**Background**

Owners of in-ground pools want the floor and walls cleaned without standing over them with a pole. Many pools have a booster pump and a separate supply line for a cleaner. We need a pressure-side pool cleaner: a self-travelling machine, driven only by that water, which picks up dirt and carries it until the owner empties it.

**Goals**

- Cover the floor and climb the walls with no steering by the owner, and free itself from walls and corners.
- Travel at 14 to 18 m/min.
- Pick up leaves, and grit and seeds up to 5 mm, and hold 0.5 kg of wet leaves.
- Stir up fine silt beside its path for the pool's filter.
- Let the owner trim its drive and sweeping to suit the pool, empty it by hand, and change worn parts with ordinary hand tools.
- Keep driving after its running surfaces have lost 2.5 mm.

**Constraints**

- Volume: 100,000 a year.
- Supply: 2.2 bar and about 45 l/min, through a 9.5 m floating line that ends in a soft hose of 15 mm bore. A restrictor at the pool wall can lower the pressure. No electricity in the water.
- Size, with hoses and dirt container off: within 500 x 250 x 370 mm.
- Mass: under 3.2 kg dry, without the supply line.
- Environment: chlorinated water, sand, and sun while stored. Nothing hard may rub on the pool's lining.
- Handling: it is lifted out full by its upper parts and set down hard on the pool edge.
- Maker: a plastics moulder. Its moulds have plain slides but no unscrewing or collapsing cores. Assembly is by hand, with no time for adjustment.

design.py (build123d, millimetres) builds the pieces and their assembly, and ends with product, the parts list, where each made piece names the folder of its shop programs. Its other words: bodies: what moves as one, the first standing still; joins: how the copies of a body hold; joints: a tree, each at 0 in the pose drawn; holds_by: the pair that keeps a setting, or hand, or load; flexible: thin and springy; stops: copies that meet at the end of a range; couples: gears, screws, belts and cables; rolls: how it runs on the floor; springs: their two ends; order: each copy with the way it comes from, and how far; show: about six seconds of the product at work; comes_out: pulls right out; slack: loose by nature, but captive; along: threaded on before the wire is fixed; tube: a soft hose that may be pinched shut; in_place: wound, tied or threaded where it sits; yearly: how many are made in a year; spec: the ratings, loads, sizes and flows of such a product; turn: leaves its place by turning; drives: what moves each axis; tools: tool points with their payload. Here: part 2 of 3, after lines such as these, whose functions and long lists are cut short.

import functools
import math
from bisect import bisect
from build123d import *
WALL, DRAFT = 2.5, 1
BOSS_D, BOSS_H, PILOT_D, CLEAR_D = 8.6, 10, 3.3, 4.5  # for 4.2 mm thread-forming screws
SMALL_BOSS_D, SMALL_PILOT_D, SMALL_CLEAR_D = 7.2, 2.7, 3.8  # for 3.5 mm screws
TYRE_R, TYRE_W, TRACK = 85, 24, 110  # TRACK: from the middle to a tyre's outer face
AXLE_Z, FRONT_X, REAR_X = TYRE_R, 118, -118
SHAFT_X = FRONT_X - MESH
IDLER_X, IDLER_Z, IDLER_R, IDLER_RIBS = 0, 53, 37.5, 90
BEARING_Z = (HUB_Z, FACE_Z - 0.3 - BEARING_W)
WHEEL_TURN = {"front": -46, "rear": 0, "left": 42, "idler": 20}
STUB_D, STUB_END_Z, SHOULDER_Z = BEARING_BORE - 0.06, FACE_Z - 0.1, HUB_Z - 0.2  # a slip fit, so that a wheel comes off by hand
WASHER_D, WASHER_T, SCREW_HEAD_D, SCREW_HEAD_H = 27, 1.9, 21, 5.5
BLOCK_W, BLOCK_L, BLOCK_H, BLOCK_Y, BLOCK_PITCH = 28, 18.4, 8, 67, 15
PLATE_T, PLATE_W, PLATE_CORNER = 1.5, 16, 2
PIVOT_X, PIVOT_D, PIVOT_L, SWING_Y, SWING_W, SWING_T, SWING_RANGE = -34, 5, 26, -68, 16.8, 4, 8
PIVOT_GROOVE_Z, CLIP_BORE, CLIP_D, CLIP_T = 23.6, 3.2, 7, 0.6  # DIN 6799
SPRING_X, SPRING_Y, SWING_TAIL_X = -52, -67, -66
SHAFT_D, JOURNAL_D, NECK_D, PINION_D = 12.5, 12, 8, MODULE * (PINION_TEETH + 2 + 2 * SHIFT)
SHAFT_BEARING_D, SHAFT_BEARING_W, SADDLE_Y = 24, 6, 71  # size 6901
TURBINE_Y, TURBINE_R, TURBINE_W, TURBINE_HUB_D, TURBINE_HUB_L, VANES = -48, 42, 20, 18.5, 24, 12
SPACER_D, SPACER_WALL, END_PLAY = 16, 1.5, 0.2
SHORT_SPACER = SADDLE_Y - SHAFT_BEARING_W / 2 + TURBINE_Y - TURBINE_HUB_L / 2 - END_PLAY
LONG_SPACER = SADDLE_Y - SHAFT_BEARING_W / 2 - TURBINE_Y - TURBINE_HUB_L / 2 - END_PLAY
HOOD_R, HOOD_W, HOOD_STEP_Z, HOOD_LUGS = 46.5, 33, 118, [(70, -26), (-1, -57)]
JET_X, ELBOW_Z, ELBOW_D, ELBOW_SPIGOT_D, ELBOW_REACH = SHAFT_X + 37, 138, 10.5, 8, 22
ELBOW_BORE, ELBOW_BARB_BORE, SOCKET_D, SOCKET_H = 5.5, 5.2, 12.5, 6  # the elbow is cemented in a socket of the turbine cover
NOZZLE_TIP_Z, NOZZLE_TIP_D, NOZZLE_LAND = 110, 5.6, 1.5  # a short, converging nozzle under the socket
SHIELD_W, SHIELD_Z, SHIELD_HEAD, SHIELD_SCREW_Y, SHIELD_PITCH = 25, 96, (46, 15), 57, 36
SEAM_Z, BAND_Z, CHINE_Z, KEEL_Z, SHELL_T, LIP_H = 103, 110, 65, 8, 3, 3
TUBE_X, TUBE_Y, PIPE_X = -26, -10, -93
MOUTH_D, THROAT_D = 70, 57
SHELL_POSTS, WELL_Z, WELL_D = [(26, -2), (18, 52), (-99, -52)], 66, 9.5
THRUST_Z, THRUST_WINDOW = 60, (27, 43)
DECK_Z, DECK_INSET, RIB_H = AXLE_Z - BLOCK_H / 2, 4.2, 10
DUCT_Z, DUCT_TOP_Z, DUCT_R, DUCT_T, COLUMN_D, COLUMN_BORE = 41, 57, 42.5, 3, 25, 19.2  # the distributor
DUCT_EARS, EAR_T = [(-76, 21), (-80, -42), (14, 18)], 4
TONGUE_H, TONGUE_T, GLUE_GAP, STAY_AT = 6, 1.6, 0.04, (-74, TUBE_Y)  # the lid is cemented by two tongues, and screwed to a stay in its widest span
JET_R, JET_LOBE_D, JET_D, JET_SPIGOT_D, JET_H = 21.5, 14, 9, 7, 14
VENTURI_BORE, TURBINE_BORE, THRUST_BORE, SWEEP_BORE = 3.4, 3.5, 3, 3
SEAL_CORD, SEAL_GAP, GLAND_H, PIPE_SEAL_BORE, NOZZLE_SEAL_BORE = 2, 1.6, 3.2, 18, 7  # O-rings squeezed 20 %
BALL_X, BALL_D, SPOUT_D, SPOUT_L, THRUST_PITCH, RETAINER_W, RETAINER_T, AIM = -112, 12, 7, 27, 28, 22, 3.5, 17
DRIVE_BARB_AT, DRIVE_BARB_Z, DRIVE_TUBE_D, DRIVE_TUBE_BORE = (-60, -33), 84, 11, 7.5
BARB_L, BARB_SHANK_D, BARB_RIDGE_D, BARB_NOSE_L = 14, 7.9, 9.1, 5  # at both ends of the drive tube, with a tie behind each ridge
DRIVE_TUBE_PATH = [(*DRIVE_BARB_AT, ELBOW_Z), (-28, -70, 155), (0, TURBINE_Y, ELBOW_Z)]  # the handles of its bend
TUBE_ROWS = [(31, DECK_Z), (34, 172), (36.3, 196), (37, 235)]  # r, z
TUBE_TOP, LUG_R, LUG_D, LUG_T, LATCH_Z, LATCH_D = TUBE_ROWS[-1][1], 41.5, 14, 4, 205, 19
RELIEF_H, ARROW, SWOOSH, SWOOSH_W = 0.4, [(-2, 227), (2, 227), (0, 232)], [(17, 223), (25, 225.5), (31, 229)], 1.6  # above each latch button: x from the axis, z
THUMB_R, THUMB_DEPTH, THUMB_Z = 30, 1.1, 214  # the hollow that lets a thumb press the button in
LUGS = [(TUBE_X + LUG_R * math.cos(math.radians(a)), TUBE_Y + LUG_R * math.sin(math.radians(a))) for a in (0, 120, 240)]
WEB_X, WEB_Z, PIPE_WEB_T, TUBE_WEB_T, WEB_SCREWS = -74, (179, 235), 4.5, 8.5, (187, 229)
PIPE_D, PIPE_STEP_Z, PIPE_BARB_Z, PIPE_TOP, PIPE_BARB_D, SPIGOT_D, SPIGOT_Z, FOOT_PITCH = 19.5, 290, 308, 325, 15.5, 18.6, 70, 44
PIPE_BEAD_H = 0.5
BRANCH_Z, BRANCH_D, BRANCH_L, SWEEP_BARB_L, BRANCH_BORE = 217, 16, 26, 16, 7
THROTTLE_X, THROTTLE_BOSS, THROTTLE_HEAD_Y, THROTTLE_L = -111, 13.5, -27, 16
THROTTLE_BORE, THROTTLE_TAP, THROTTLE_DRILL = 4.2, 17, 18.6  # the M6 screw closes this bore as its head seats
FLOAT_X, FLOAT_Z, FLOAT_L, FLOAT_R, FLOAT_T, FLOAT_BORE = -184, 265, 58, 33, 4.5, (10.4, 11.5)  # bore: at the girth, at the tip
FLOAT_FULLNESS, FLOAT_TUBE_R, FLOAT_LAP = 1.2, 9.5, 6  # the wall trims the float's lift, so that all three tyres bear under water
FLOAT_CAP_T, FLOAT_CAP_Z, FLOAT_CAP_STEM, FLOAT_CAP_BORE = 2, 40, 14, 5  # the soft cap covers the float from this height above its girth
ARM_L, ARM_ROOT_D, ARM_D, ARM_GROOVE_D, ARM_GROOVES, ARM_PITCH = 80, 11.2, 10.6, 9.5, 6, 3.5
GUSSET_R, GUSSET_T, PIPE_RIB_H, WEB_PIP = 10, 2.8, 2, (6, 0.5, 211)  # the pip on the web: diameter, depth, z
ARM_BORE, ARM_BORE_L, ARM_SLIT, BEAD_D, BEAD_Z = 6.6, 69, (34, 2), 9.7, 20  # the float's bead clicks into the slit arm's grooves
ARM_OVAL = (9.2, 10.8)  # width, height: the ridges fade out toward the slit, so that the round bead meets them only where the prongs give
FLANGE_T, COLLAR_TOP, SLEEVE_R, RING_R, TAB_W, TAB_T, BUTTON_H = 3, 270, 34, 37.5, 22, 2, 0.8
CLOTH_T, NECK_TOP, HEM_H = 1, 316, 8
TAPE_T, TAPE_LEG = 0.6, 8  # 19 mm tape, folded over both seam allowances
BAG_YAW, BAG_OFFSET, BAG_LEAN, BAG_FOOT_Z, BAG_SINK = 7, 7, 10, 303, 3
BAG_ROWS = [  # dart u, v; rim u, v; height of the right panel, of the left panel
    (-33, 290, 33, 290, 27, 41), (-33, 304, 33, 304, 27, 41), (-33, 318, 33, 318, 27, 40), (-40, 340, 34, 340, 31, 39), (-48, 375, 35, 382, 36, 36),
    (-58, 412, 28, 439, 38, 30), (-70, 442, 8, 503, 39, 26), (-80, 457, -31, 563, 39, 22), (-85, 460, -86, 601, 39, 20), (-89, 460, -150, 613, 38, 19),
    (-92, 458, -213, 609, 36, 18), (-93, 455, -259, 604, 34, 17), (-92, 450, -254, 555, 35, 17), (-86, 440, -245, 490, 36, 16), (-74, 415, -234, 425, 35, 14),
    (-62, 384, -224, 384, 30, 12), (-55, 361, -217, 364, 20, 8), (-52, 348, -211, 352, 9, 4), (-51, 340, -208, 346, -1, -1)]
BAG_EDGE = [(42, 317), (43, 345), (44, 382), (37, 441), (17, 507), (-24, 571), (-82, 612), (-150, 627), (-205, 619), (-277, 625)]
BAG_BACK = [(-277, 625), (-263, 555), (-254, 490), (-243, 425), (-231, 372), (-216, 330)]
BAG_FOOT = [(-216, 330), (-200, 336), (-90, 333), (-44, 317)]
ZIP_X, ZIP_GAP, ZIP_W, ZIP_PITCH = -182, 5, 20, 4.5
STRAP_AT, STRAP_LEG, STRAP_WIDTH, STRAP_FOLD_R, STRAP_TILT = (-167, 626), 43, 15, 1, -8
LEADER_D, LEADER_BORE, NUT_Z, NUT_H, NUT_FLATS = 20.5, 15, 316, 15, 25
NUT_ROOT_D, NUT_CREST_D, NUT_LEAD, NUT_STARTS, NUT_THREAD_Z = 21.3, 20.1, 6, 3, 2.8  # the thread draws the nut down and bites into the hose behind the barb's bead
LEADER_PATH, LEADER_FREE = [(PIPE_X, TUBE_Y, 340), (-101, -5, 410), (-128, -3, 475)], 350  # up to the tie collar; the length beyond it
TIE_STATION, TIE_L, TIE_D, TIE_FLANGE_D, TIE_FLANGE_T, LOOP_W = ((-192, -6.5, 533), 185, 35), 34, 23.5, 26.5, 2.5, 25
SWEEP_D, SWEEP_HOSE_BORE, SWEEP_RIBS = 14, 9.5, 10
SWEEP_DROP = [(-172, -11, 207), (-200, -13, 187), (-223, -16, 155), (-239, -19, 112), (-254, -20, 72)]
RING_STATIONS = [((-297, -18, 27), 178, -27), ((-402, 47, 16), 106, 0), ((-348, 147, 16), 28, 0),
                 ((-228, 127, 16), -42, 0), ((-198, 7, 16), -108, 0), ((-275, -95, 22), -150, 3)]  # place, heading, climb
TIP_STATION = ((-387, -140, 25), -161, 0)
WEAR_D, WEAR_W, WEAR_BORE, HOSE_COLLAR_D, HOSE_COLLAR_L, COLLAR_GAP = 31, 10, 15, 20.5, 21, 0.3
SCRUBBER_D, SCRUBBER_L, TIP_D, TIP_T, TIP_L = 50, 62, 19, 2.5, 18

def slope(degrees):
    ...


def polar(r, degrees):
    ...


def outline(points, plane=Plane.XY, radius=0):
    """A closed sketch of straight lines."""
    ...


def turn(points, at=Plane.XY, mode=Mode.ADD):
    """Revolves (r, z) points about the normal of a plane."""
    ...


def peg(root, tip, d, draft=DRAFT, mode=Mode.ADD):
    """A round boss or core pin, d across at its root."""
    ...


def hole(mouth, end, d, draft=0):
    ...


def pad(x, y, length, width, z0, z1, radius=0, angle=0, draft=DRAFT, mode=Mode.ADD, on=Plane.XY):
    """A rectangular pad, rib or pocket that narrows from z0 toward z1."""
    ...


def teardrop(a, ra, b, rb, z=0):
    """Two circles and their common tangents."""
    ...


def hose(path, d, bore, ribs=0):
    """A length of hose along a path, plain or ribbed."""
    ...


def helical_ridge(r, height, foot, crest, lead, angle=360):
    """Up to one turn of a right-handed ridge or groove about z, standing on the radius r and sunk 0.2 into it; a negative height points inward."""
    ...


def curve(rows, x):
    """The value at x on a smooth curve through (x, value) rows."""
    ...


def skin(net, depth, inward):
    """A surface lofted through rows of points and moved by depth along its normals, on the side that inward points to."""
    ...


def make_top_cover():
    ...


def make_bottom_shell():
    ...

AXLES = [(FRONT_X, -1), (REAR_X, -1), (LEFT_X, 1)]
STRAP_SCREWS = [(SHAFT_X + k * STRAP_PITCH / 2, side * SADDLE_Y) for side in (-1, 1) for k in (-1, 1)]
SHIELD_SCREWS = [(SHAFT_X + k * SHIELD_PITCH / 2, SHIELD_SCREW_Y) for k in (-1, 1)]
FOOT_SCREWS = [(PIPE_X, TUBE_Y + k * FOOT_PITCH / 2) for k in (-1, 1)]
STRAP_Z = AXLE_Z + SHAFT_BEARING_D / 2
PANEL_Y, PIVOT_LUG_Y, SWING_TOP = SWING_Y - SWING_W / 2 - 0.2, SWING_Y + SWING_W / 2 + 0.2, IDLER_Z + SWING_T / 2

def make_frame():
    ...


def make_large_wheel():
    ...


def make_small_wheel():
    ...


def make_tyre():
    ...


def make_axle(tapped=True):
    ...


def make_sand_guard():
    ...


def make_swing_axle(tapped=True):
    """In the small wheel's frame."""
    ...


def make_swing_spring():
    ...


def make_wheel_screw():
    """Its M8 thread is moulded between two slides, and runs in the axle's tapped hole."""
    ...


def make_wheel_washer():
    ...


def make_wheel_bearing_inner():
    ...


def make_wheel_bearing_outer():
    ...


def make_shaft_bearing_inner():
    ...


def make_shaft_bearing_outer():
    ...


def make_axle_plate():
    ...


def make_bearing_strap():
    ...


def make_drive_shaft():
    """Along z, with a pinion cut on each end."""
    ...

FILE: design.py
def make_turbine():
    """A disc with cupped vanes on one side, moulded onto the shaft's knurl."""
    disc = -TURBINE_W / 2
    with BuildPart() as part:
        peg((0, 0, disc), (0, 0, disc + WALL), 2 * TURBINE_R, 0)
        for z in (-TURBINE_HUB_L / 2, TURBINE_HUB_L / 2):
            peg((0, 0, disc), (0, 0, z), TURBINE_HUB_D, 0.6)
        with BuildPart(mode=Mode.PRIVATE) as vane:
            for z, t in ((disc + WALL, 1.1), (TURBINE_W / 2, 0.8)):
                with BuildSketch(Plane.XY.offset(z)):
                    SlotArc(Edge.make_three_point_arc((17, 0), (30, 4), (TURBINE_R - 1.5, -1)), 2 * t)
            loft(ruled=True)
        with PolarLocations(0, VANES):
            add(vane.part)
        hole((0, 0, TURBINE_HUB_L / 2), (0, 0, -TURBINE_HUB_L / 2), SHAFT_D)
    return part.part


def spacer(length):
    with BuildPart() as part:
        peg((0, 0, 0), (0, 0, length), SPACER_D, 0)
        hole((0, 0, 0), (0, 0, length), SPACER_D - 2 * SPACER_WALL)
    return part.part


def make_short_spacer():
    return spacer(SHORT_SPACER)


def make_long_spacer():
    return spacer(LONG_SPACER)


def hood_body(inset):
    r = HOOD_R - inset
    with BuildPart() as part:
        with BuildSketch(Plane.XZ.offset(-TURBINE_Y)), Locations((SHAFT_X, AXLE_Z)):
            Circle(r)
            Polygon((-r - 0.1, DECK_Z - AXLE_Z), (r + 0.1, DECK_Z - AXLE_Z), (r - 0.6, HOOD_STEP_Z - AXLE_Z - inset), (0, HOOD_STEP_Z - AXLE_Z - inset), (1 - r, 8), align=None)
        extrude(amount=HOOD_W, both=True)
        pad(SHAFT_X, TURBINE_Y, 3 * HOOD_R, HOOD_W - 2 * inset, DECK_Z, AXLE_Z + HOOD_R + 1, mode=Mode.INTERSECT)
    return part.part


def shaft_notch(y0, y1):
    """A notch over the shaft's spacers, open downward."""
    r = SPACER_D / 2 + 0.8
    with BuildSketch(Plane.XZ.offset(-y1)) as section, Locations((SHAFT_X, AXLE_Z)):
        Circle(r)
        Polygon((-r, 0), (-r - 0.3, -12), (r + 0.3, -12), (r, 0), align=None)
    return Solid.extrude(section.sketch.face(), (0, y0 - y1, 0))


def make_turbine_cover():
    jet, seat, spigot = Plane((JET_X, TURBINE_Y, 0)), HOOD_STEP_Z + SOCKET_H, ELBOW_SPIGOT_D / 2
    with BuildPart() as part:
        add(hood_body(0))
        for (x, y), root in zip(HOOD_LUGS, ((HOOD_LUGS[0][0], TURBINE_Y), (SHAFT_X - HOOD_R + 9, HOOD_LUGS[1][1]))):
            extrude(teardrop((x, y), 5, root, 5.5, DECK_Z), LUG_T, taper=DRAFT)
            hole((x, y, DECK_Z), (x, y, DECK_Z + LUG_T), CLEAR_D)
        add(hood_body(WALL), mode=Mode.SUBTRACT)
        add(shaft_notch(TURBINE_Y - HOOD_W, TURBINE_Y + HOOD_W), mode=Mode.SUBTRACT)
        # The nozzle, and the elbow's socket over it
        turn([(0, NOZZLE_TIP_Z), (NOZZLE_TIP_D / 2, NOZZLE_TIP_Z), (spigot - 0.08, NOZZLE_TIP_Z + 2), (spigot, HOOD_STEP_Z), (0, HOOD_STEP_Z)], jet)
        peg((JET_X, TURBINE_Y, HOOD_STEP_Z), (JET_X, TURBINE_Y, seat), SOCKET_D)
        turn([(0, NOZZLE_TIP_Z), (TURBINE_BORE / 2, NOZZLE_TIP_Z), (TURBINE_BORE / 2 + 0.02, NOZZLE_TIP_Z + NOZZLE_LAND), (ELBOW_BORE / 2, HOOD_STEP_Z),
              (spigot + GLUE_GAP - SOCKET_H * slope(0.6), HOOD_STEP_Z), (spigot + GLUE_GAP, seat - 0.5), (spigot + 0.5, seat), (0, seat)], jet, Mode.SUBTRACT)
    return part.part


def drive_barb(start):
    """(r, z) points of a barb for the drive tube, from its shoulder to the axis at its tip."""
    shank, ridge, end = BARB_SHANK_D / 2, BARB_RIDGE_D / 2, start + BARB_L
    return [(shank, start), (shank, end - BARB_NOSE_L - 0.05), (ridge, end - BARB_NOSE_L), (ridge, end - BARB_NOSE_L + 0.6), (DRIVE_TUBE_BORE / 2 - 0.1, end), (0, end)]


ELBOW_END = HOOD_STEP_Z + 0.2 - ELBOW_Z


def make_turbine_elbow():
    """Its origin lies where the barb's axis meets the nozzle's."""
    seat, spigot = HOOD_STEP_Z + SOCKET_H - ELBOW_Z, ELBOW_SPIGOT_D / 2
    with BuildPart() as part:
        with BuildSketch(Plane.XZ):
            with BuildLine():
                RadiusArc((0, ELBOW_D / 2), (ELBOW_D / 2, 0), ELBOW_D / 2)
                Polyline((ELBOW_D / 2, 0), (ELBOW_D / 2 - 0.25, seat), (spigot, seat), (spigot - SOCKET_H * slope(0.6), ELBOW_END), (0, ELBOW_END), (0, ELBOW_D / 2))
            make_face()
        revolve(axis=Axis.Z)
        turn([(0, 0), (4.8, 0), (4.8, ELBOW_REACH - BARB_L - 0.1), *drive_barb(ELBOW_REACH - BARB_L)], Plane((0, 0, 0), x_dir=(0, 1, 0), z_dir=(-1, 0, 0)))
        hole((-ELBOW_REACH, 0, 0), (0, 0, 0), ELBOW_BARB_BORE, 0.5)
        hole((0, 0, ELBOW_END), (0, 0, ELBOW_BARB_BORE / 2), ELBOW_BORE, 0.5)
    return part.part


def make_shaft_shield():
    y0, y1 = TURBINE_Y + HOOD_W / 2 + 0.3, SHIELD_SCREW_Y + SHIELD_HEAD[1] / 2
    with BuildPart() as part:
        pad(SHAFT_X, (y0 + y1) / 2, SHIELD_W, y1 - y0, SHIELD_Z - WALL, DECK_Z, draft=0.6)
        pad(SHAFT_X, (y0 + y1) / 2, SHIELD_W - 2 * WALL + 0.6, 2 * (y1 - y0), DECK_Z, SHIELD_Z - WALL, draft=0.6, mode=Mode.SUBTRACT)
        pad(SHAFT_X, (y0 + y1) / 2, SHIELD_W, y1 - y0, SHIELD_Z - WALL, SHIELD_Z, draft=0)
        pad(SHAFT_X, SHIELD_SCREW_Y, *SHIELD_HEAD, SHIELD_Z - WALL, SHIELD_Z, 2, draft=0)
        for x, y in SHIELD_SCREWS:
            hole((x, y, SHIELD_Z - WALL), (x, y, SHIELD_Z), CLEAR_D)
    return part.part


# ---------------------------------------------------------------- water path

JETS = [(TUBE_X, TUBE_Y + side * JET_R) for side in (-1, 1)]
THRUST_SCREWS = [THRUST_Z + k * THRUST_PITCH / 2 for k in (-1, 1)]
AFT = Plane((BALL_X, TUBE_Y, THRUST_Z), x_dir=(0, 0, 1), z_dir=(-1, 0, 0))
BALL_SEAL_Z, BALL_PORT_D = -5.1, 3.7  # the port stays inside the seal at full aim


def duct_plan(inset, z):
    return teardrop((TUBE_X, TUBE_Y), DUCT_R - inset, (PIPE_X, TUBE_Y), COLUMN_D / 2 - inset, z)


def throat(grow, z0, z1, draft, mode):
    """The suction throat, less the two lobes that carry the jets."""
    with BuildPart(mode=Mode.PRIVATE) as shape:
        peg((TUBE_X, TUBE_Y, z0), (TUBE_X, TUBE_Y, z1), THROAT_D + 2 * grow, draft)
        for x, y in JETS:
            width = JET_LOBE_D - 2 * grow
            pad(x, y + math.copysign(20 - width / 2, y - TUBE_Y), width, 40, z0, z1, width / 2 - 0.6, draft=-draft, mode=Mode.SUBTRACT)
    add(shape.part, mode=mode)


def make_distributor():
    """A ring main round the throat, open underneath."""
    roof = DUCT_TOP_Z - DUCT_T
    with BuildPart() as chamber:
        extrude(duct_plan(DUCT_T, DUCT_Z), roof - DUCT_Z, taper=DRAFT)
        throat(DUCT_T, DUCT_Z, roof, -DRAFT, Mode.SUBTRACT)
        peg((*STAY_AT, roof), (*STAY_AT, DUCT_Z), BOSS_D + 1, mode=Mode.SUBTRACT)
    with BuildPart() as part:
        extrude(duct_plan(0, DUCT_TOP_Z), DUCT_Z - DUCT_TOP_Z, taper=DRAFT)
        for x, y in DUCT_EARS:
            inward = Vector(x, y) + (Vector(min(max(x, -60), TUBE_X), TUBE_Y) - Vector(x, y)).normalized() * 13
            extrude(teardrop((x, y), 5, (inward.X, inward.Y), 7, DUCT_TOP_Z), -EAR_T, taper=DRAFT)
            hole((x, y, DUCT_TOP_Z - EAR_T), (x, y, DUCT_TOP_Z), CLEAR_D)
        peg((PIPE_X, TUBE_Y, DUCT_TOP_Z), (PIPE_X, TUBE_Y, DECK_Z - 0.3), COLUMN_D, 0.7)
        turn([(0, DUCT_TOP_Z), (5.1, DUCT_TOP_Z), (4.7, DRIVE_BARB_Z - 0.1), *drive_barb(DRIVE_BARB_Z)], Plane((*DRIVE_BARB_AT, 0)))
        # Socket and screw bosses for the thrust nozzle
        peg((BALL_X, TUBE_Y, THRUST_Z), (PIPE_X - 5, TUBE_Y, THRUST_Z), BALL_D + 4, -DRAFT)
        pad(0, 0, THRUST_PITCH, WALL, 0, -9, draft=-DRAFT, on=AFT)
        for z in THRUST_SCREWS:
            peg((BALL_X, TUBE_Y, z), (PIPE_X - 9, TUBE_Y, z), 6, -DRAFT)
            hole((BALL_X, TUBE_Y, z), (BALL_X + 7.2, TUBE_Y, z), 2.2)
        seal_r, floor = (NOZZLE_SEAL_BORE + SEAL_CORD + SEAL_GAP) / 2 + 0.1, BALL_SEAL_Z - SEAL_GAP / 2
        turn([(0, 0), (BALL_D / 2 + 0.15, 0), (BALL_D / 2 + 0.1, -2.5), (seal_r + 0.05, -3.6), (seal_r, floor), (2.5, floor), (2.4, -12), (0, -12)], AFT, Mode.SUBTRACT)
        # Passages
        add(chamber.part, mode=Mode.SUBTRACT)
        throat(0, DUCT_TOP_Z, DUCT_Z, -DRAFT, Mode.SUBTRACT)
        hole((PIPE_X, TUBE_Y, DECK_Z), (PIPE_X, TUBE_Y, roof), COLUMN_BORE + 0.1, 0.7)
        hole((PIPE_X, TUBE_Y, DECK_Z), (PIPE_X, TUBE_Y, DECK_Z - GLAND_H), SPIGOT_D + 2 * SEAL_GAP)
        hole((*DRIVE_BARB_AT, roof), (*DRIVE_BARB_AT, DRIVE_BARB_Z + BARB_L), 5.8, 0.5)
        hole((*STAY_AT, DUCT_Z), (*STAY_AT, roof - 1), PILOT_D + 0.15, 0.6)
        for x, y in JETS:
            hole((x, y, roof), (x, y, DUCT_TOP_Z), JET_SPIGOT_D + 0.1)
    return part.part


def make_distributor_lid():
    """A plate with a tongue along each wall of the chamber, so that the cement works in shear."""
    top = DUCT_Z + TONGUE_H
    with BuildPart() as channel:
        extrude(duct_plan(DUCT_T + GLUE_GAP + TONGUE_T + 0.2, DUCT_Z), TONGUE_H, taper=-DRAFT)
        throat(DUCT_T + GLUE_GAP + TONGUE_T + 0.2, DUCT_Z, top, DRAFT, Mode.SUBTRACT)
    with BuildPart() as tongues:
        extrude(duct_plan(DUCT_T + GLUE_GAP, DUCT_Z), TONGUE_H, taper=DRAFT)
        throat(DUCT_T + GLUE_GAP, DUCT_Z, top, -DRAFT, Mode.SUBTRACT)
        add(channel.part, mode=Mode.SUBTRACT)
    with BuildPart() as part:
        extrude(duct_plan(0.3, DUCT_Z), -DUCT_T)
        throat(0.25, DUCT_Z - DUCT_T, DUCT_Z, 0, Mode.SUBTRACT)
        add(tongues.part)
        hole((*STAY_AT, DUCT_Z - DUCT_T), (*STAY_AT, DUCT_Z), CLEAR_D)
    return part.part


def make_venturi_jet():
    with BuildPart() as part:
        turn([(2.4, -DUCT_T), (JET_SPIGOT_D / 2 - 0.3, -DUCT_T), (JET_SPIGOT_D / 2, 0.5 - DUCT_T), (JET_SPIGOT_D / 2, 0), (JET_D / 2, 0), (JET_D / 2 - 0.1, 2),
              (VENTURI_BORE / 2 + 1.4, JET_H), (VENTURI_BORE / 2, JET_H), (VENTURI_BORE / 2, JET_H - 3)])
    return part.part


def make_thrust_nozzle():
    r = BALL_D / 2
    with BuildPart() as part:
        Sphere(r)
        turn([(0, 0), (SPOUT_D / 2 + 0.2, 0), (SPOUT_D / 2 - 0.1, SPOUT_L - 0.5), (SPOUT_D / 2 - 0.5, SPOUT_L), (0, SPOUT_L)])
        turn([(0, -r), (BALL_PORT_D / 2, -r), (THRUST_BORE / 2, SPOUT_L), (0, SPOUT_L)], mode=Mode.SUBTRACT)
    return part.part


def make_thrust_retainer():
    with BuildPart() as part:
        with BuildSketch():
            with BuildLine():
                ends = [(k * (THRUST_PITCH / 2 + 1.5), side * 5) for k, side in ((1, 1), (-1, 1), (-1, -1), (1, -1))]
                for k, middle in enumerate(((0, RETAINER_W / 2), (-THRUST_PITCH / 2 - 4.2, 0), (0, -RETAINER_W / 2), (THRUST_PITCH / 2 + 4.2, 0))):
                    ThreePointArc(ends[k], middle, ends[(k + 1) % 4])
            make_face()
        extrude(amount=RETAINER_T, taper=2)
        Sphere(BALL_D / 2 + 0.02, mode=Mode.SUBTRACT)
        for k in (-1, 1):
            hole((k * THRUST_PITCH / 2, 0, 0), (k * THRUST_PITCH / 2, 0, RETAINER_T), 3.2)
    return part.part


def foot_lug(x, y, r, root, root_r):
    """A screw lug on the deck; its top falls away from the parting plane through the two pipes."""
    fall = slope(0.55)
    ridge = DECK_Z + LUG_T + max(abs(y - TUBE_Y) - 2, 0) * fall
    with BuildPart(mode=Mode.PRIVATE) as lug:
        extrude(teardrop((x, y), r, root, root_r, DECK_Z), 2 * LUG_T)
        extrude(outline([(TUBE_Y - 60, DECK_Z), (TUBE_Y + 60, DECK_Z), (TUBE_Y + 60, ridge - 60 * fall), (TUBE_Y, ridge), (TUBE_Y - 60, ridge - 60 * fall)], Plane.YZ), 150, both=True, mode=Mode.INTERSECT)
        hole((x, y, DECK_Z), (x, y, DECK_Z + 2 * LUG_T), CLEAR_D)
    add(lug.part)


TUBE_AXIS = Plane((TUBE_X, TUBE_Y, 0), x_dir=polar(1, 60), z_dir=(0, 0, 1))


def make_vacuum_tube():
    web_z, web_h, face = sum(WEB_Z) / 2, WEB_Z[1] - WEB_Z[0], -TUBE_Y
    with BuildPart() as relief:
        with BuildSketch(Plane.XZ.offset(face).shift_origin((TUBE_X, TUBE_Y, 0))):
            Polygon(*ARROW, align=None)
            for side in (-1, 1):
                SlotArc(Edge.make_three_point_arc(*((side * x, z) for x, z in SWOOSH)), SWOOSH_W)
        extrude(amount=50, both=True)
        turn([(0, DECK_Z), *((r + RELIEF_H, z) for r, z in TUBE_ROWS), (0, TUBE_TOP)], TUBE_AXIS, Mode.INTERSECT)
    with BuildPart() as part:
        turn([(0, DECK_Z), *TUBE_ROWS, (0, TUBE_TOP)], TUBE_AXIS)
        add(relief.part)
        with Locations(*((TUBE_X, TUBE_Y + side * (curve([(z, r) for r, z in TUBE_ROWS], THUMB_Z) + THUMB_R - THUMB_DEPTH), THUMB_Z) for side in (-1, 1))):
            Sphere(THUMB_R, mode=Mode.SUBTRACT)
        for x, y in LUGS:
            foot_lug(x, y, LUG_D / 2, (TUBE_X, TUBE_Y), THROAT_D / 2 - 0.1)
        pad(WEB_X + 4.5, web_z, 25, web_h, face, face - TUBE_WEB_T, 5, on=Plane.XZ)
        # The web is cored out round two screw bosses
        pad(WEB_X + 2.5, web_z, 16, web_h - 2 * WALL, face, face - TUBE_WEB_T + WALL, 2.5, mode=Mode.SUBTRACT, on=Plane.XZ)
        for z in WEB_SCREWS:
            peg((WEB_X, TUBE_Y + TUBE_WEB_T - WALL, z), (WEB_X, TUBE_Y, z), SMALL_BOSS_D)
            hole((WEB_X, TUBE_Y, z), (WEB_X, TUBE_Y + TUBE_WEB_T - 1, z), SMALL_PILOT_D + 0.1, 0.6)
        turn([(0, DECK_Z), *((r - WALL, z) for r, z in TUBE_ROWS), (0, TUBE_TOP)], TUBE_AXIS, Mode.SUBTRACT)
        for side in (-1, 1):
            hole((TUBE_X, TUBE_Y + side * 30, LATCH_Z), (TUBE_X, TUBE_Y + side * 40, LATCH_Z), LATCH_D, -DRAFT)
    return part.part

def make_feed_pipe(tapped=True):
    r, barb, spigot, sweep = PIPE_D / 2, PIPE_BARB_D / 2, SPIGOT_D / 2, SWEEP_HOSE_BORE / 2
    upright, branch = Plane((PIPE_X, TUBE_Y, 0)), Plane((PIPE_X, TUBE_Y, BRANCH_Z), x_dir=(0, 0, 1), z_dir=(-1, 0, 0))
    side_view = Plane.XZ.offset(-TUBE_Y)
    with BuildPart() as part:
        turn([(0, SPIGOT_Z), (spigot - 0.6, SPIGOT_Z), (spigot, SPIGOT_Z + 1), (spigot, DECK_Z), (r + 0.5, DECK_Z), (r, 170), (r, PIPE_STEP_Z - 1), (barb + 0.4, PIPE_STEP_Z), (barb + 0.4, PIPE_BARB_Z),
              (barb, PIPE_BARB_Z + 0.2), (barb, PIPE_TOP - 5), (barb + PIPE_BEAD_H, PIPE_TOP - 4.5), (barb + PIPE_BEAD_H, PIPE_TOP - 2), (barb - 0.2, PIPE_TOP), (0, PIPE_TOP)], upright)
        for x, y in FOOT_SCREWS:
            foot_lug(x, y, 6, (PIPE_X, TUBE_Y), 14)
        pad(WEB_X - 4, sum(WEB_Z) / 2, 24, WEB_Z[1] - WEB_Z[0], 0, PIPE_WEB_T, 5, on=side_view)
        for z in WEB_SCREWS:
            hole((WEB_X, TUBE_Y, z), (WEB_X, TUBE_Y - WALL, z), SMALL_CLEAR_D)
            hole((WEB_X, TUBE_Y - WALL, z), (WEB_X, TUBE_Y - PIPE_WEB_T, z), SMALL_BOSS_D, -DRAFT)
        hole((WEB_X, TUBE_Y - PIPE_WEB_T, WEB_PIP[2]), (WEB_X, TUBE_Y - PIPE_WEB_T + WEB_PIP[1], WEB_PIP[2]), WEB_PIP[0], 45)
        # Sweep branch with its barb and the throttle's boss
        end = BRANCH_L + SWEEP_BARB_L
        turn([(0, 0), (BRANCH_D / 2, 0), (BRANCH_D / 2, BRANCH_L - 0.2), (sweep, BRANCH_L), (sweep, end - 4.1), (sweep + 0.45, end - 4), (sweep - 0.1, end), (0, end)], branch)
        peg((THROTTLE_X, TUBE_Y, BRANCH_Z), (THROTTLE_X, TUBE_Y - THROTTLE_BOSS, BRANCH_Z), 11.5)
        # Float arm: round and hollow, with a grooved, slit tip and a gusset at the root, which runs down to the branch as a rib
        tip = PIPE_X - ARM_L
        with BuildSketch(side_view):
            with BuildLine():
                toe, root = PIPE_X - r - GUSSET_R, ARM_D / 2 - 0.3
                RadiusArc((PIPE_X - r + 0.3, FLOAT_Z + root + GUSSET_R), (toe, FLOAT_Z + root), GUSSET_R + 1)
                Line((toe, FLOAT_Z + root), (toe, FLOAT_Z - root))
                RadiusArc((toe, FLOAT_Z - root), (PIPE_X - r - PIPE_RIB_H, FLOAT_Z - root - GUSSET_R), GUSSET_R + 1)
                Polyline((PIPE_X - r - PIPE_RIB_H, FLOAT_Z - root - GUSSET_R), (PIPE_X - r - PIPE_RIB_H, BRANCH_Z), (PIPE_X - r + 2, BRANCH_Z), (PIPE_X - r + 2, FLOAT_Z + root + GUSSET_R),
                         (PIPE_X - r + 0.3, FLOAT_Z + root + GUSSET_R))
            make_face()
        extrude(amount=GUSSET_T / 2, both=True)
        first = PIPE_X - FLOAT_X - BEAD_Z + 2 * ARM_PITCH
        grooves = [(d / 2, first - k * ARM_PITCH + step) for k in reversed(range(ARM_GROOVES)) for d, step in ((ARM_D, -1.1), (ARM_GROOVE_D, -0.6), (ARM_GROOVE_D, 0.6), (ARM_D, 1.1))]
        turn([(0, 0), (ARM_ROOT_D / 2, 0), (ARM_ROOT_D / 2, 24), *grooves, (ARM_GROOVE_D / 2 - 0.2, ARM_L), (0, ARM_L)], Plane((PIPE_X, TUBE_Y, FLOAT_Z), x_dir=(0, 1, 1), z_dir=(-1, 0, 0)))
        hole((tip, TUBE_Y, FLOAT_Z), (tip + ARM_BORE_L, TUBE_Y, FLOAT_Z), ARM_BORE, 0.6)
        for side in (-1, 1):
            pad(tip, FLOAT_Z, 2 * ARM_SLIT[0], ARM_SLIT[1], 0, side * ARM_D, draft=-DRAFT, mode=Mode.SUBTRACT, on=side_view)
        with BuildSketch(Plane.YZ.offset(tip)), Locations((TUBE_Y, FLOAT_Z)):
            Circle(ARM_D)
            Ellipse(ARM_OVAL[0] / 2, ARM_OVAL[1] / 2, mode=Mode.SUBTRACT)
        extrude(amount=ARM_L - first + (ARM_GROOVES - 1) * ARM_PITCH, mode=Mode.SUBTRACT)
        # Bores
        turn([(0, SPIGOT_Z), (7.6, SPIGOT_Z), (5.9, FLOAT_Z), (5.7, FLOAT_Z), (6.25, PIPE_TOP), (0, PIPE_TOP)], upright, Mode.SUBTRACT)
        hole((PIPE_X - end, TUBE_Y, BRANCH_Z), (THROTTLE_X - 6, TUBE_Y, BRANCH_Z), BRANCH_BORE, 0.6)
        hole((THROTTLE_X - 6, TUBE_Y, BRANCH_Z), (PIPE_X, TUBE_Y, BRANCH_Z), THROTTLE_BORE, 0.6)
        mouth = Vector(THROTTLE_X, TUBE_Y - THROTTLE_BOSS, BRANCH_Z)
        hole(mouth, (THROTTLE_X, TUBE_Y - THROTTLE_BORE, BRANCH_Z), 4.8, 0.6)
        if tapped:
            hole(mouth, mouth + Vector(0, THROTTLE_DRILL, 0), 5)
            hole(mouth, mouth + Vector(0, THROTTLE_TAP, 0), 6)
    return part.part


def float_flank(inset, end_r, steps=8):
    """(r, z) points on the float's egg, from the girth to the radius end_r."""
    r, length = FLOAT_R - inset, FLOAT_L - inset
    last = math.acos((end_r / r) ** FLOAT_FULLNESS)
    return [((r - 0.02 * length * math.sin(t)) * math.cos(t) ** (1 / FLOAT_FULLNESS), length * math.sin(t) ** (1 / FLOAT_FULLNESS)) for t in (last * k / steps for k in range(steps + 1))]


def float_half(front):
    """Half an egg with a tube through it; z runs from the girth to the tip. Shell and tube each end in a tapered lap for the cement."""
    outer, inner = float_flank(0, FLOAT_BORE[1] / 2 + 1.8), float_flank(FLOAT_T, FLOAT_TUBE_R + 0.8)
    seat, taper = ARM_D / 2 + 0.1, FLOAT_LAP * slope(DRAFT)
    bore = [(seat, BEAD_Z + 0.7), (BEAD_D / 2, BEAD_Z + 0.4), (BEAD_D / 2, BEAD_Z - 0.4), (seat, BEAD_Z - 0.7), (seat + 0.2, 0)] if front else [(FLOAT_BORE[0] / 2, 0)]
    with BuildPart() as part:
        with BuildSketch(Plane.XZ):
            with BuildLine():
                Spline(*outer)
                Polyline(outer[-1], (FLOAT_BORE[1] / 2, outer[-1][1] - 1), *bore, (FLOAT_TUBE_R, 0), inner[-1])
                Spline(*inner)
                Line(inner[0], outer[0])
            make_face()
        revolve(axis=Axis.Z)
        turn([(FLOAT_R - 1, 0), (FLOAT_R + 0.6, 0), (FLOAT_R + 0.58, 0.9), (FLOAT_R - 1, 2.5)])
        for inside, lap in ((FLOAT_R - FLOAT_T, FLOAT_R - FLOAT_T / 2), (seat + 0.2, (seat + FLOAT_TUBE_R) / 2 + 0.2)):
            if front:
                turn([(inside, 0), (lap, 0), (lap - taper, 0.3 - FLOAT_LAP), (lap - taper - 0.3, -FLOAT_LAP), (inside + taper / 2, -FLOAT_LAP)])
            else:
                turn([(inside - 2, 0), (lap + GLUE_GAP, 0), (lap + GLUE_GAP - taper, FLOAT_LAP + 0.2), (inside - 2, FLOAT_LAP + 0.2)], mode=Mode.SUBTRACT)
    return part.part


def make_float_front():
    return float_half(True)


def make_float_rear():
    return float_half(False)


def make_float_cap():
    """A soft cup over the float's rear end. Its stem is pressed into the float's tube, and is hollow so that the tube still floods."""
    outer, inner = ([p for p in float_flank(-grow, FLOAT_BORE[1] / 2 + 1.8, 24) if p[1] > FLOAT_CAP_Z] for grow in (FLOAT_CAP_T, 0.1))
    bore, stem, mouth = FLOAT_CAP_BORE / 2, FLOAT_BORE[1] / 2 + 0.2, inner[-1][1] - 0.9
    end = mouth - FLOAT_CAP_STEM
    with BuildPart() as part:
        with BuildSketch(Plane.XZ):
            with BuildLine():
                Spline(*outer)
                Polyline(outer[-1], (bore + 0.1, outer[-1][1]), (bore, end), (stem - 0.7, end), (stem - 0.15, end + 1), (stem, mouth), inner[-1])
                Spline(*inner)
                Line(inner[0], outer[0])
            make_face()
        revolve(axis=Axis.Z)
    return part.part


# ---------------------------------------------------------------- bag

TAB_END = LATCH_Z - TUBE_TOP - LATCH_D / 2 - 0.5


def beside_tabs():
    """The room on both sides of the collar's two tabs."""
    with BuildPart() as part:
        for side in (-1, 1):
            edge = [(TAB_W / 2, TAB_END), (TAB_W / 2 + 0.5, -3), (TAB_W / 2 + 3, -3), (TAB_W / 2 + 4, -7), (50, -7), (50, TAB_END)]
            extrude(outline([(side * x, z) for x, z in edge], Plane.XZ), 50, both=True)
    return part.part


def make_bag_collar(stock=0):
    """About the vacuum tube's axis, from the tube's top. Two tabs carry round buttons that latch in the tube's windows."""
    skirt, inner, latch = SLEEVE_R - 0.2, SLEEVE_R - 0.2 - TAB_T - stock, LATCH_Z - TUBE_TOP
    beads = [(SLEEVE_R + rise, z + step) for z in (9, 16) for rise, step in ((0.04, -0.6), (0.4, 0), (0.04, 2))]  # they pinch the cloth against the ring
    with BuildPart() as part:
        turn([(inner - 0.3, TAB_END), (skirt - 0.3, TAB_END), (skirt + 0.4, -0.03), (RING_R - 0.2, 0.25), (RING_R - 0.2, FLANGE_T - 0.8), (RING_R - 1, FLANGE_T - 0.7), (SLEEVE_R + 0.04, FLANGE_T - 0.6),
              *beads, (SLEEVE_R + 0.04, COLLAR_TOP - TUBE_TOP - 1), (inner + 0.6, COLLAR_TOP - TUBE_TOP - 1)])
        add(beside_tabs(), mode=Mode.SUBTRACT)
        with BuildPart(mode=Mode.PRIVATE) as buttons:
            turn([(inner + 1, TAB_END), (skirt - 0.4, TAB_END), (TUBE_ROWS[2][0] - WALL + 0.3 + BUTTON_H, latch), (TUBE_ROWS[2][0] - WALL + 0.3 + BUTTON_H, 0), (inner + 1, 0)])
            peg((0, -50, latch), (0, 50, latch), LATCH_D - 0.4, 0, Mode.INTERSECT)
        add(buttons.part)
    return part.part


def make_collar_ring():
    height, bore = COLLAR_TOP - TUBE_TOP - FLANGE_T + 0.6, SLEEVE_R + CLOTH_T
    with BuildPart() as part:
        peg((0, 0, height), (0, 0, 0), 2 * RING_R + 0.2, 0.5)
        pad(-RING_R + 0.5, 0, 4, 16, height, 0, 1, draft=0.5)
        hole((0, 0, 0), (0, 0, height), 2 * bore + 0.2, 0.5)
    return part.part


NECK_FOOT = TUBE_TOP + FLANGE_T + 2


def cloth_band(r, height):
    with BuildPart() as part:
        turn([(r, 0), (r + CLOTH_T, 0), (r + CLOTH_T, height), (r, height)])
    return part.part


def make_bag_neck():
    return cloth_band(SLEEVE_R, NECK_TOP - NECK_FOOT)


def make_neck_hem():
    return cloth_band(SLEEVE_R + CLOTH_T, HEM_H)


def leaned(u, v):
    """A point of the bag in the frame of its panels, whose y runs along the zipper."""
    return Vector(u, v - BAG_FOOT_Z).rotate(Axis.Z, -BAG_LEAN)


@functools.cache
def bag_net(side):
    """Arcs of swollen cloth from the dart to the rim, up the riser and down the pocket. Side 1 is the right."""
    net, steps = [], 3
    for i in range(steps * (len(BAG_ROWS) - 1) + 1):
        u0, v0, u1, v1, right, left = (curve([(k, row[column]) for k, row in enumerate(BAG_ROWS)], i / steps) for column in range(6))
        dart, rim, rise = leaned(u0, v0), leaned(u1, v1), (right if side > 0 else left) + BAG_SINK
        half = (rim - dart).length / 2 + 0.5
        leg = max(rise - 0.93 * half, 0)
        turn_to = 2 * math.atan((rise - leg) / half)
        row = []
        for j in range(25):
            t = turn_to * (j / 12 - 1)
            bow = (math.cos(t) - math.cos(turn_to)) / (1 - math.cos(turn_to))
            z = (rise - leg) * bow + leg * min(4 * bow, 1) - BAG_SINK
            row.append((dart + rim) / 2 + (rim - dart).normalized() * half * math.sin(t) / math.sin(turn_to) + Vector(0, 0, side * z))
        net.append(row)
    return net


@functools.cache
def bag_form(side, depth):
    """The room under a panel's outer face (depth 0) or under a layer below or above it."""
    return Solid.extrude(skin(bag_net(side), depth, (0, 0, -side)), (0, 0, -side * (60 + 5 * depth)))


def bag_outline(grow=0):
    """The cut edge of the panels, moved outward by grow."""
    ring = [leaned(*p) for p in BAG_EDGE + BAG_BACK[1:] + BAG_FOOT[1:]]
    normals = [(b - a).cross(Vector(0, 0, 1)).normalized() for a, b in zip(ring, ring[1:] + ring[:1])]
    ring = [p + (normals[k - 1] + normals[k]) * grow / (1 + normals[k - 1].dot(normals[k])) for k, p in enumerate(ring)]
    top, foot = len(BAG_EDGE) - 1, len(BAG_EDGE) + len(BAG_BACK) - 2
    with BuildSketch() as sketch:
        with BuildLine():
            Spline(*ring[:top + 1])
            Spline(*ring[top:foot + 1])
            Polyline(*ring[foot:], ring[0])
        make_face()
    return sketch.sketch


def bag_panel(side, x0=-400, x1=100):
    """Mesh with a flat seam allowance round its rim and up the dart."""
    with BuildPart() as part:
        add(bag_form(side, 0))
        extrude(bag_outline(), CLOTH_T, dir=(0, 0, side))
        add(bag_form(side, CLOTH_T), mode=Mode.SUBTRACT)
        pad((x0 + x1) / 2, 200, x1 - x0, 400, 0, side * 60, draft=0, mode=Mode.INTERSECT)
    return part.part


def make_right_panel():
    return bag_panel(1, x0=ZIP_X + ZIP_GAP / 2)


def make_rear_panel():
    return bag_panel(1, x1=ZIP_X - ZIP_GAP / 2)


def make_left_panel():
    return bag_panel(-1)


def make_bag_binding():
    """Tape folded over the panels' edges and stitched through, from one side of the neck round to the other."""
    ends = BAG_FOOT[-1], BAG_EDGE[0]
    with BuildPart() as part:
        extrude(bag_outline(TAPE_T), CLOTH_T + TAPE_T, both=True)
        extrude(bag_outline(), CLOTH_T, both=True, mode=Mode.SUBTRACT)
        extrude(bag_outline(-TAPE_LEG), 5, both=True, mode=Mode.SUBTRACT)
        mouth = [(ends[0][0], NECK_TOP - 5), (ends[1][0] + 5, NECK_TOP - 5), (ends[1][0] + 5, NECK_TOP + 1.5), (ends[1][0] - TAPE_LEG - 2, NECK_TOP + 1.5), (ends[1][0] - TAPE_LEG - 2, NECK_TOP + 15), (ends[0][0], NECK_TOP + 15)]
        extrude(outline([leaned(*p) for p in mouth]), 5, both=True, mode=Mode.SUBTRACT)
    return part.part


def make_bag_strap():
    """Webbing doubled into a flat loop; the fold lies at the origin."""
    r = STRAP_FOLD_R + CLOTH_T
    with BuildPart() as part:
        with BuildSketch(Plane.XZ), Locations((STRAP_LEG, r)):
            SlotCenterToCenter(2 * STRAP_LEG, 2 * r)
            SlotCenterToCenter(2 * STRAP_LEG, 2 * STRAP_FOLD_R, mode=Mode.SUBTRACT)
            Rectangle(2 * STRAP_LEG, 3 * r, align=(Align.MIN, Align.CENTER), mode=Mode.SUBTRACT)
        extrude(amount=STRAP_WIDTH / 2, both=True)
    return part.part


def make_hose_loop():
    """A hook-and-loop strap, sewn to the left panel and closed round the tie collar: it holds the bag up. Its lap is left out"""
    return cloth_band(TIE_D / 2, LOOP_W)


@functools.cache
def zip_line():
    """The line on the right side of the bag that the zipper follows, from the foot up."""
    with BuildPart() as part:
        add(bag_form(1, 0))
        pad(ZIP_X + 50, 200, 100, 400, 1, 60, draft=0, mode=Mode.INTERSECT)
    edge = max((e for e in part.edges() if abs(e.center().X - ZIP_X) < 0.01 and e.center().Z > 5), key=lambda e: e.length)
    count = int(edge.length / (ZIP_PITCH / 2))
    return sorted((edge @ (k / count) for k in range(count + 1)), key=lambda p: p.Y)


def make_zipper():
    line = zip_line()
    foot = Plane(line[3])
    with BuildPart() as slider:  # at the foot, with its hanging tab
        pad(0, 0, 9, 10, 1.2, 5, 2.5, draft=8, on=foot)
        pad(0, -14, 7.5, 30, 3.5, 5, 2, draft=0, on=foot)
        for y, length in ((-10, 4), (-24, 3.5)):
            pad(0, y, 3.2, length, 3.5, 5, 1, draft=0, mode=Mode.SUBTRACT, on=foot)
        add(bag_form(1, -CLOTH_T / 2), mode=Mode.SUBTRACT)
    with BuildPart() as part:
        add(bag_form(1, -CLOTH_T))
        pad(ZIP_X, 200, ZIP_W, 400, CLOTH_T, 60, draft=0, mode=Mode.INTERSECT)
        add(bag_form(1, 0), mode=Mode.SUBTRACT)
        teeth, cloth = [], skin(bag_net(1), 0, (0, 0, -1))
        for k in range(3, len(line) - 3):
            normal = cloth.normal_at(line[k])
            normal *= math.copysign(1, normal.Z)
            tooth = Plane(line[k], x_dir=(line[k + 1] - line[k - 1]).cross(normal), z_dir=normal)
            teeth.append(tooth.location * Location((-1.2 if k % 2 else -3.2, -0.8, 0.6)) * Solid.make_box(4.4, 1.6, 2.8))
        add(teeth)
        add(slider.part)
    return part.part


# ---------------------------------------------------------------- hoses

def station(place, heading, climb):
    """A plane on a hose, with its normal along it."""
    x, y = polar(math.cos(math.radians(climb)), heading)
    return Plane(place, z_dir=(x, y, math.sin(math.radians(climb))))


RINGS, TIP, TIE = [station(*s) for s in RING_STATIONS], station(*TIP_STATION), station(*TIE_STATION)
COLLAR_AT = WEAR_W / 2 + COLLAR_GAP
SWEEP_START = Vector(PIPE_X - BRANCH_L - 1, TUBE_Y, BRANCH_Z)


def make_sweep_hose():
    reach = COLLAR_AT + HOSE_COLLAR_L
    runs = [(SWEEP_START, SWEEP_START - Vector(SWEEP_BARB_L, 0, 0))] + [(p.offset(-reach).origin, p.offset(reach).origin) for p in RINGS] + [(TIP.offset(-TIP_T - SCRUBBER_L).origin, TIP.offset(-TIP_T).origin)]
    with BuildLine() as path:
        for k, (a, b) in enumerate(runs):
            if k:
                before, start = runs[k - 1]
                leaves, arrives = (start - before).normalized(), (b - a).normalized()
                if k == 1:
                    Spline(start, *SWEEP_DROP, a, tangents=[leaves, arrives], tangent_scalars=[1, 1])
                else:
                    Bezier(start, start + leaves * 0.36 * (a - start).length, a - arrives * 0.36 * (a - start).length, a)
            Line(a, b)
    return hose(Wire(path.edges()), SWEEP_D, SWEEP_HOSE_BORE, SWEEP_RIBS)


def make_leader_hose():
    start, tied = Vector(PIPE_X, TUBE_Y, PIPE_BARB_Z + 0.5), TIE.offset(-TIE_L / 2).origin
    with BuildLine() as path:
        Line(start, LEADER_PATH[0])
        Spline(*LEADER_PATH, tied, tangents=[(0, 0, 1), TIE.z_dir])
        Line(tied, TIE.offset(LEADER_FREE).origin)
    shank, bead = (math.sqrt(LEADER_D ** 2 - LEADER_BORE ** 2 + d ** 2) / 2 for d in (PIPE_BARB_D, PIPE_BARB_D + 2 * PIPE_BEAD_H))
    with BuildPart() as part:
        add(hose(Wire(path.edges()), LEADER_D, LEADER_BORE))
        inside = LEADER_D / 2 - 1  # the barb swells the hose's end
        turn([(inside, start.Z), (shank, start.Z), (shank, PIPE_TOP - 6), (bead, PIPE_TOP - 4.5), (bead, PIPE_TOP - 1.5), (inside, PIPE_TOP + 7)], Plane((PIPE_X, TUBE_Y, 0)))
    return part.part


def make_tie_collar():
    """It grips the leader hose, and the bag's loop sits on its flange."""
    bore = LEADER_D / 2
    with BuildPart() as part:
        turn([(bore + 0.5, 0), (TIE_FLANGE_D / 2, 0), (TIE_FLANGE_D / 2 - 0.1, TIE_FLANGE_T), (TIE_D / 2 + 0.2, TIE_FLANGE_T), (TIE_D / 2 - 0.1, TIE_L), (bore - 0.4, TIE_L), (bore - 0.1, 0.6)])
    return part.part


def make_drive_tube():
    start, end = Vector(*DRIVE_BARB_AT, DRIVE_BARB_Z), Vector(JET_X - ELBOW_REACH + BARB_L, TURBINE_Y, ELBOW_Z)
    bend = [start + Vector(0, 0, BARB_L + 1), *DRIVE_TUBE_PATH, end - Vector(32, 0, 0)]
    with BuildLine() as path:
        Line(start, bend[0])
        Bezier(*bend)
        Line(bend[-1], end)
    return hose(Wire(path.edges()), DRIVE_TUBE_D, DRIVE_TUBE_BORE)


def make_hose_nut():
    """Three starts of thread that don't overlap, so that two plain cores form them"""
    root, span = NUT_ROOT_D / 2, 360 / NUT_STARTS - 8
    with BuildPart() as part:
        with BuildSketch():
            RegularPolygon(NUT_FLATS / 2, 6, major_radius=False)
        extrude(amount=NUT_H, taper=0.6)
        turn([(root + 0.6, 0), (NUT_FLATS / 2 - 0.1, 0), (NUT_FLATS / 2 + 1.3, 1.3), (NUT_FLATS / 2 + 1.1, NUT_H - 1.3), (NUT_FLATS / 2 - 0.3, NUT_H),
              (root + 0.13, NUT_H), (root, NUT_THREAD_Z), (root + 0.03, 0.6)], Plane.XY.rotated((0, 0, 90)), Mode.INTERSECT)
        with Locations((0, 0, NUT_THREAD_Z - NUT_LEAD * span / 720)), PolarLocations(0, NUT_STARTS, start_angle=-span / 2):
            add(helical_ridge(root + 0.03, NUT_CREST_D / 2 - root - 0.03, 2, 0.7, NUT_LEAD, span))
    return part.part


def strap_clamp(d, width, t, head):
    """A plastic band drawn a little into its hose, with its ratchet head."""
    with BuildPart() as part:
        with BuildSketch(Plane.XY.offset(-width / 2)):
            Circle(d / 2 + t)
            with Locations((d / 2 + head[0] / 2, 0)):
                RectangleRounded(*head, 1)
            Circle(d / 2 - 0.15, mode=Mode.SUBTRACT)
        extrude(amount=width)
    return part.part


def make_hose_clamp():
    return strap_clamp(SWEEP_D, 6, 1.6, (9, 15))


def make_tube_tie():
    return strap_clamp(DRIVE_TUBE_D, 3.5, 0.9, (5, 5))


def make_wear_ring():
    with BuildPart() as part:
        with BuildSketch(Plane.XZ):
            Polygon((WEAR_BORE / 2, 0), (WEAR_BORE / 2 + 0.2, WEAR_W / 2), (WEAR_D / 2, WEAR_W / 2), (WEAR_D / 2, -WEAR_W / 2), (WEAR_BORE / 2 + 0.2, -WEAR_W / 2), align=None)
            fillet(vertices().group_by(Axis.X)[-1], WEAR_W / 2 - 0.2)
        revolve(axis=Axis.Z)
    return part.part


def make_hose_collar():
    r, bore = HOSE_COLLAR_D / 2, SWEEP_D / 2
    with BuildPart() as part:
        with BuildSketch(Plane.XZ):
            with BuildLine():
                Polyline((bore + 1, HOSE_COLLAR_L), (bore - 0.2, HOSE_COLLAR_L), (bore, 0.6), (bore + 0.5, 0), (r, 0), (r - 0.2, HOSE_COLLAR_L - 6))
                TangentArc((r - 0.2, HOSE_COLLAR_L - 6), (bore + 1, HOSE_COLLAR_L), tangent=(-0.02, 1))
            make_face()
        revolve(axis=Axis.Z)
    return part.part


def make_sweep_tip():
    """The orifice at the end of the tail; its flange keeps the scrubber on."""
    stem = SWEEP_HOSE_BORE / 2
    with BuildPart() as part:
        barbs = [point for z in (-7, -12.5) for point in ((stem, z + 0.15), (stem + 0.75, z), (stem, z - 3.5))]
        turn([(SWEEP_BORE / 2, 0), (TIP_D / 2 - 0.4, -0.4), (TIP_D / 2, -0.7), (TIP_D / 2, 0.4 - TIP_T), (stem, -TIP_T), *barbs, (stem - 0.5, -TIP_L),
              (stem - 1.7, -TIP_L), (stem - 2, -TIP_T - 1), (SWEEP_BORE / 2, -TIP_T)])
    return part.part


def make_scrubber():
    with BuildPart() as part:
        with BuildSketch(Plane.XZ):
            Polygon((SWEEP_D / 2 - 0.5, 0), (SWEEP_D / 2 - 1.1, SCRUBBER_L / 2), (SWEEP_D / 2 - 0.5, SCRUBBER_L), (SCRUBBER_D / 2 - 0.6, SCRUBBER_L), (SCRUBBER_D / 2, SCRUBBER_L / 2), (SCRUBBER_D / 2 - 0.6, 0), align=None)
            fillet(vertices().group_by(Axis.X)[-2], 8)
        revolve(axis=Axis.Z)
    return part.part


# ---------------------------------------------------------------- standard parts

def pan_screw(d, length):
    """A cross-recessed thread-forming screw, ISO 7049."""
    head = d * 0.95
    with BuildPart() as part:
        turn([(0, -length), (d * 0.1, -length), (d / 2, d * 0.8 - length), (d / 2, 0), (head, 0), (head, d * 0.42), (head * 0.88, d * 0.65), (head * 0.62, d * 0.83), (0, d * 0.83)])
        for angle in (0, 90):
            extrude(outline([(-d * 0.55, d * 0.85), (-d * 0.15, d * 0.25), (d * 0.15, d * 0.25), (d * 0.55, d * 0.85)], Plane.XZ.rotated((0, 0, angle))), d * 0.11, both=True, mode=Mode.SUBTRACT)
    return part.part


def make_screw():
    return pan_screw(4.2, 13)


def make_axle_screw():
    return pan_screw(4.2, 19)


def make_small_screw():
    return pan_screw(3.5, 9.5)


def make_retainer_screw():
    return pan_screw(2.9, 9.5)


def make_sweep_screw():
    """ISO 4762 M6."""
    with BuildPart() as part:
        turn([(0, -THROTTLE_L), (2.4, -THROTTLE_L), (3, 0.6 - THROTTLE_L), (3, 0), (5, 0), (5, 5.4), (4.5, 6), (0, 6)])
        with BuildSketch(Plane.XY.offset(6)):
            RegularPolygon(2.5, 6, major_radius=False)
        extrude(amount=-3.3, mode=Mode.SUBTRACT)
    return part.part


def make_pivot_pin():
    """A clevis pin with a groove for its E-clip, from under the head."""
    r, groove, end = PIVOT_D / 2, CLIP_BORE / 2, PIVOT_GROOVE_Z + CLIP_T + 0.05
    with BuildPart() as part:
        turn([(0, -1.5), (r + 1, -1.5), (r + 1.5, -1), (r + 1.5, 0), (r, 0), (r, PIVOT_GROOVE_Z), (groove, PIVOT_GROOVE_Z), (groove, end), (r, end), (r, PIVOT_L - 0.5), (r - 0.5, PIVOT_L), (0, PIVOT_L)])
    return part.part


def make_pivot_clip():
    """DIN 6799, open toward -y."""
    with BuildPart() as part:
        with BuildSketch():
            Circle(CLIP_D / 2)
            Circle(CLIP_BORE / 2, mode=Mode.SUBTRACT)
            Rectangle(0.85 * CLIP_BORE, CLIP_D, align=(Align.CENTER, Align.MAX), mode=Mode.SUBTRACT)
        extrude(amount=CLIP_T)
    return part.part


def o_ring(bore, cord):
    with BuildPart() as part:
        Torus((bore + cord) / 2, cord / 2)
    return part.part


def make_pipe_seal():
    return o_ring(PIPE_SEAL_BORE, SEAL_CORD)


def make_nozzle_seal():
    return o_ring(NOZZLE_SEAL_BORE, SEAL_CORD)


# ---------------------------------------------------------------- places

def outboard(x, side, z=AXLE_Z, turned=0):
    """The frame of a wheel: z points out of the cleaner's side."""
    return Location((x, side * TRACK, z), (-90 * side, 0, 0)) * Rot(0, 0, turned)


def on_shaft(y):
    return Location((SHAFT_X, y, AXLE_Z), (-90, 0, 0)) * Rot(0, 0, 180)


def down(spots, z):
    return [Location((x, y, z)) for x, y in spots]


def up(spots, z):
    return [Location((x, y, z), (180, 0, 0)) for x, y in spots]


HUBS = [outboard(x, side) for x, side in AXLES] + [outboard(IDLER_X, -1, IDLER_Z)]
WHEELS = [hub * Rot(0, 0, angle) for hub, angle in zip(HUBS, WHEEL_TURN.values())]
WHEEL_BEARINGS = [hub * Pos(0, 0, z) for hub in HUBS for z in BEARING_Z]
SHAFT_BEARINGS = [on_shaft(side * SADDLE_Y - SHAFT_BEARING_W / 2) for side in (-1, 1)]
SCREWS = (up(DUCT_EARS, DUCT_TOP_Z - EAR_T) + down(LUGS + FOOT_SCREWS, DECK_Z + LUG_T) + down(STRAP_SCREWS, STRAP_Z + PLATE_T)
          + down(SHIELD_SCREWS, SHIELD_Z) + down(HOOD_LUGS, DECK_Z + LUG_T) + up(SHELL_POSTS, WELL_Z - SHELL_T) + up([STAY_AT], DUCT_Z - DUCT_T))
BAG_RIGHT = Vector(polar(1, BAG_YAW - 90))
BAG = Plane(Vector(TUBE_X, TUBE_Y, BAG_FOOT_Z) + BAG_RIGHT * BAG_OFFSET, x_dir=Vector(polar(1, BAG_YAW)), z_dir=BAG_RIGHT).location * Rot(0, 0, BAG_LEAN)
PIVOT = Location((PIVOT_X, PANEL_Y - 3.1, IDLER_Z), (-90, 0, 0))
FORWARD, BACKWARD = (0, 90, 0), (0, -90, 0)

if __name__ == "__main__":
    large_wheel, tyre, axle, guard, plate, strap = make_large_wheel(), make_tyre(), make_axle(), make_sand_guard(), make_axle_plate(), make_bearing_strap()
    wheel_inner, wheel_outer, shaft_inner, shaft_outer = make_wheel_bearing_inner(), make_wheel_bearing_outer(), make_shaft_bearing_inner(), make_shaft_bearing_outer()
    wheel_screw, washer, jet, tie, wear_ring, hose_collar = make_wheel_screw(), make_wheel_washer(), make_venturi_jet(), make_tube_tie(), make_wear_ring(), make_hose_collar()
    screw, axle_screw, small_screw, retainer_screw = make_screw(), make_axle_screw(), make_small_screw(), make_retainer_screw()
    assembly = Compound(children=[
        make_frame(),  # Frame-1
        make_top_cover(),  # Top cover-1
        make_bottom_shell(),  # Bottom shell-1
        *[place * large_wheel for place in WHEELS[:3]],  # Large wheel
        *[place * tyre for place in WHEELS[:3]],  # Tyre
        WHEELS[3] * make_small_wheel(),  # Small wheel-1
        *[place * axle for place in HUBS[:3]],  # Axle
        *[HUBS[k] * guard for k in (0, 2)],  # Sand guard
        HUBS[3] * make_swing_axle(),  # Swing axle-1
        PIVOT * make_pivot_pin(),  # Pivot pin-1
        PIVOT * Pos(0, 0, PIVOT_GROOVE_Z) * make_pivot_clip(),  # Pivot clip-1
        Location((SPRING_X, SPRING_Y, SWING_TOP)) * make_swing_spring(),  # Swing spring-1
        *[place * wheel_inner for place in WHEEL_BEARINGS],  # Wheel bearing inner
        *[place * wheel_outer for place in WHEEL_BEARINGS],  # Wheel bearing outer
        *[hub * Pos(0, 0, STUB_END_Z) * washer for hub in HUBS],  # Wheel washer
        *[hub * Pos(0, 0, STUB_END_Z + WASHER_T) * wheel_screw for hub in HUBS],  # Wheel screw
        *[Location((x, side * BLOCK_Y, DECK_Z + BLOCK_H)) * plate for x, side in AXLES],  # Axle plate
        on_shaft(0) * make_drive_shaft(),  # Drive shaft-1
        on_shaft(TURBINE_Y) * make_turbine(),  # Turbine-1
        on_shaft(TURBINE_Y - TURBINE_HUB_L / 2 - SHORT_SPACER) * make_short_spacer(),  # Short spacer-1
        on_shaft(TURBINE_Y + TURBINE_HUB_L / 2) * make_long_spacer(),  # Long spacer-1
        *[place * shaft_inner for place in SHAFT_BEARINGS],  # Shaft bearing inner
        *[place * shaft_outer for place in SHAFT_BEARINGS],  # Shaft bearing outer
        *[Location((SHAFT_X, side * SADDLE_Y, STRAP_Z)) * strap for side in (-1, 1)],  # Bearing strap
        make_turbine_cover(),  # Turbine cover-1
        Location((JET_X, TURBINE_Y, ELBOW_Z)) * make_turbine_elbow(),  # Turbine elbow-1

        make_shaft_shield(),  # Shaft shield-1
        make_drive_tube(),  # Drive tube-1
        Location((*DRIVE_BARB_AT, DRIVE_BARB_Z + BARB_L - BARB_NOSE_L - 3), (0, 0, 200)) * tie,  # Tube tie-1
        Location((JET_X - ELBOW_REACH + BARB_NOSE_L + 3, TURBINE_Y, ELBOW_Z), FORWARD) * Rot(0, 0, 90) * tie,  # Tube tie-2
        make_distributor(),  # Distributor-1
        make_distributor_lid(),  # Distributor lid-1
        *[place * jet for place in down(JETS, DUCT_TOP_Z)],  # Venturi jet
        AFT.location * Pos(0, 0, BALL_SEAL_Z) * make_nozzle_seal(),  # Nozzle seal-1
        AFT.location * make_thrust_nozzle(),  # Thrust nozzle-1
        AFT.location * make_thrust_retainer(),  # Thrust retainer-1
        make_vacuum_tube(),  # Vacuum tube-1
        Location((PIPE_X, TUBE_Y, DECK_Z - GLAND_H + SEAL_CORD / 2)) * make_pipe_seal(),  # Pipe seal-1
        make_feed_pipe(),  # Feed pipe-1
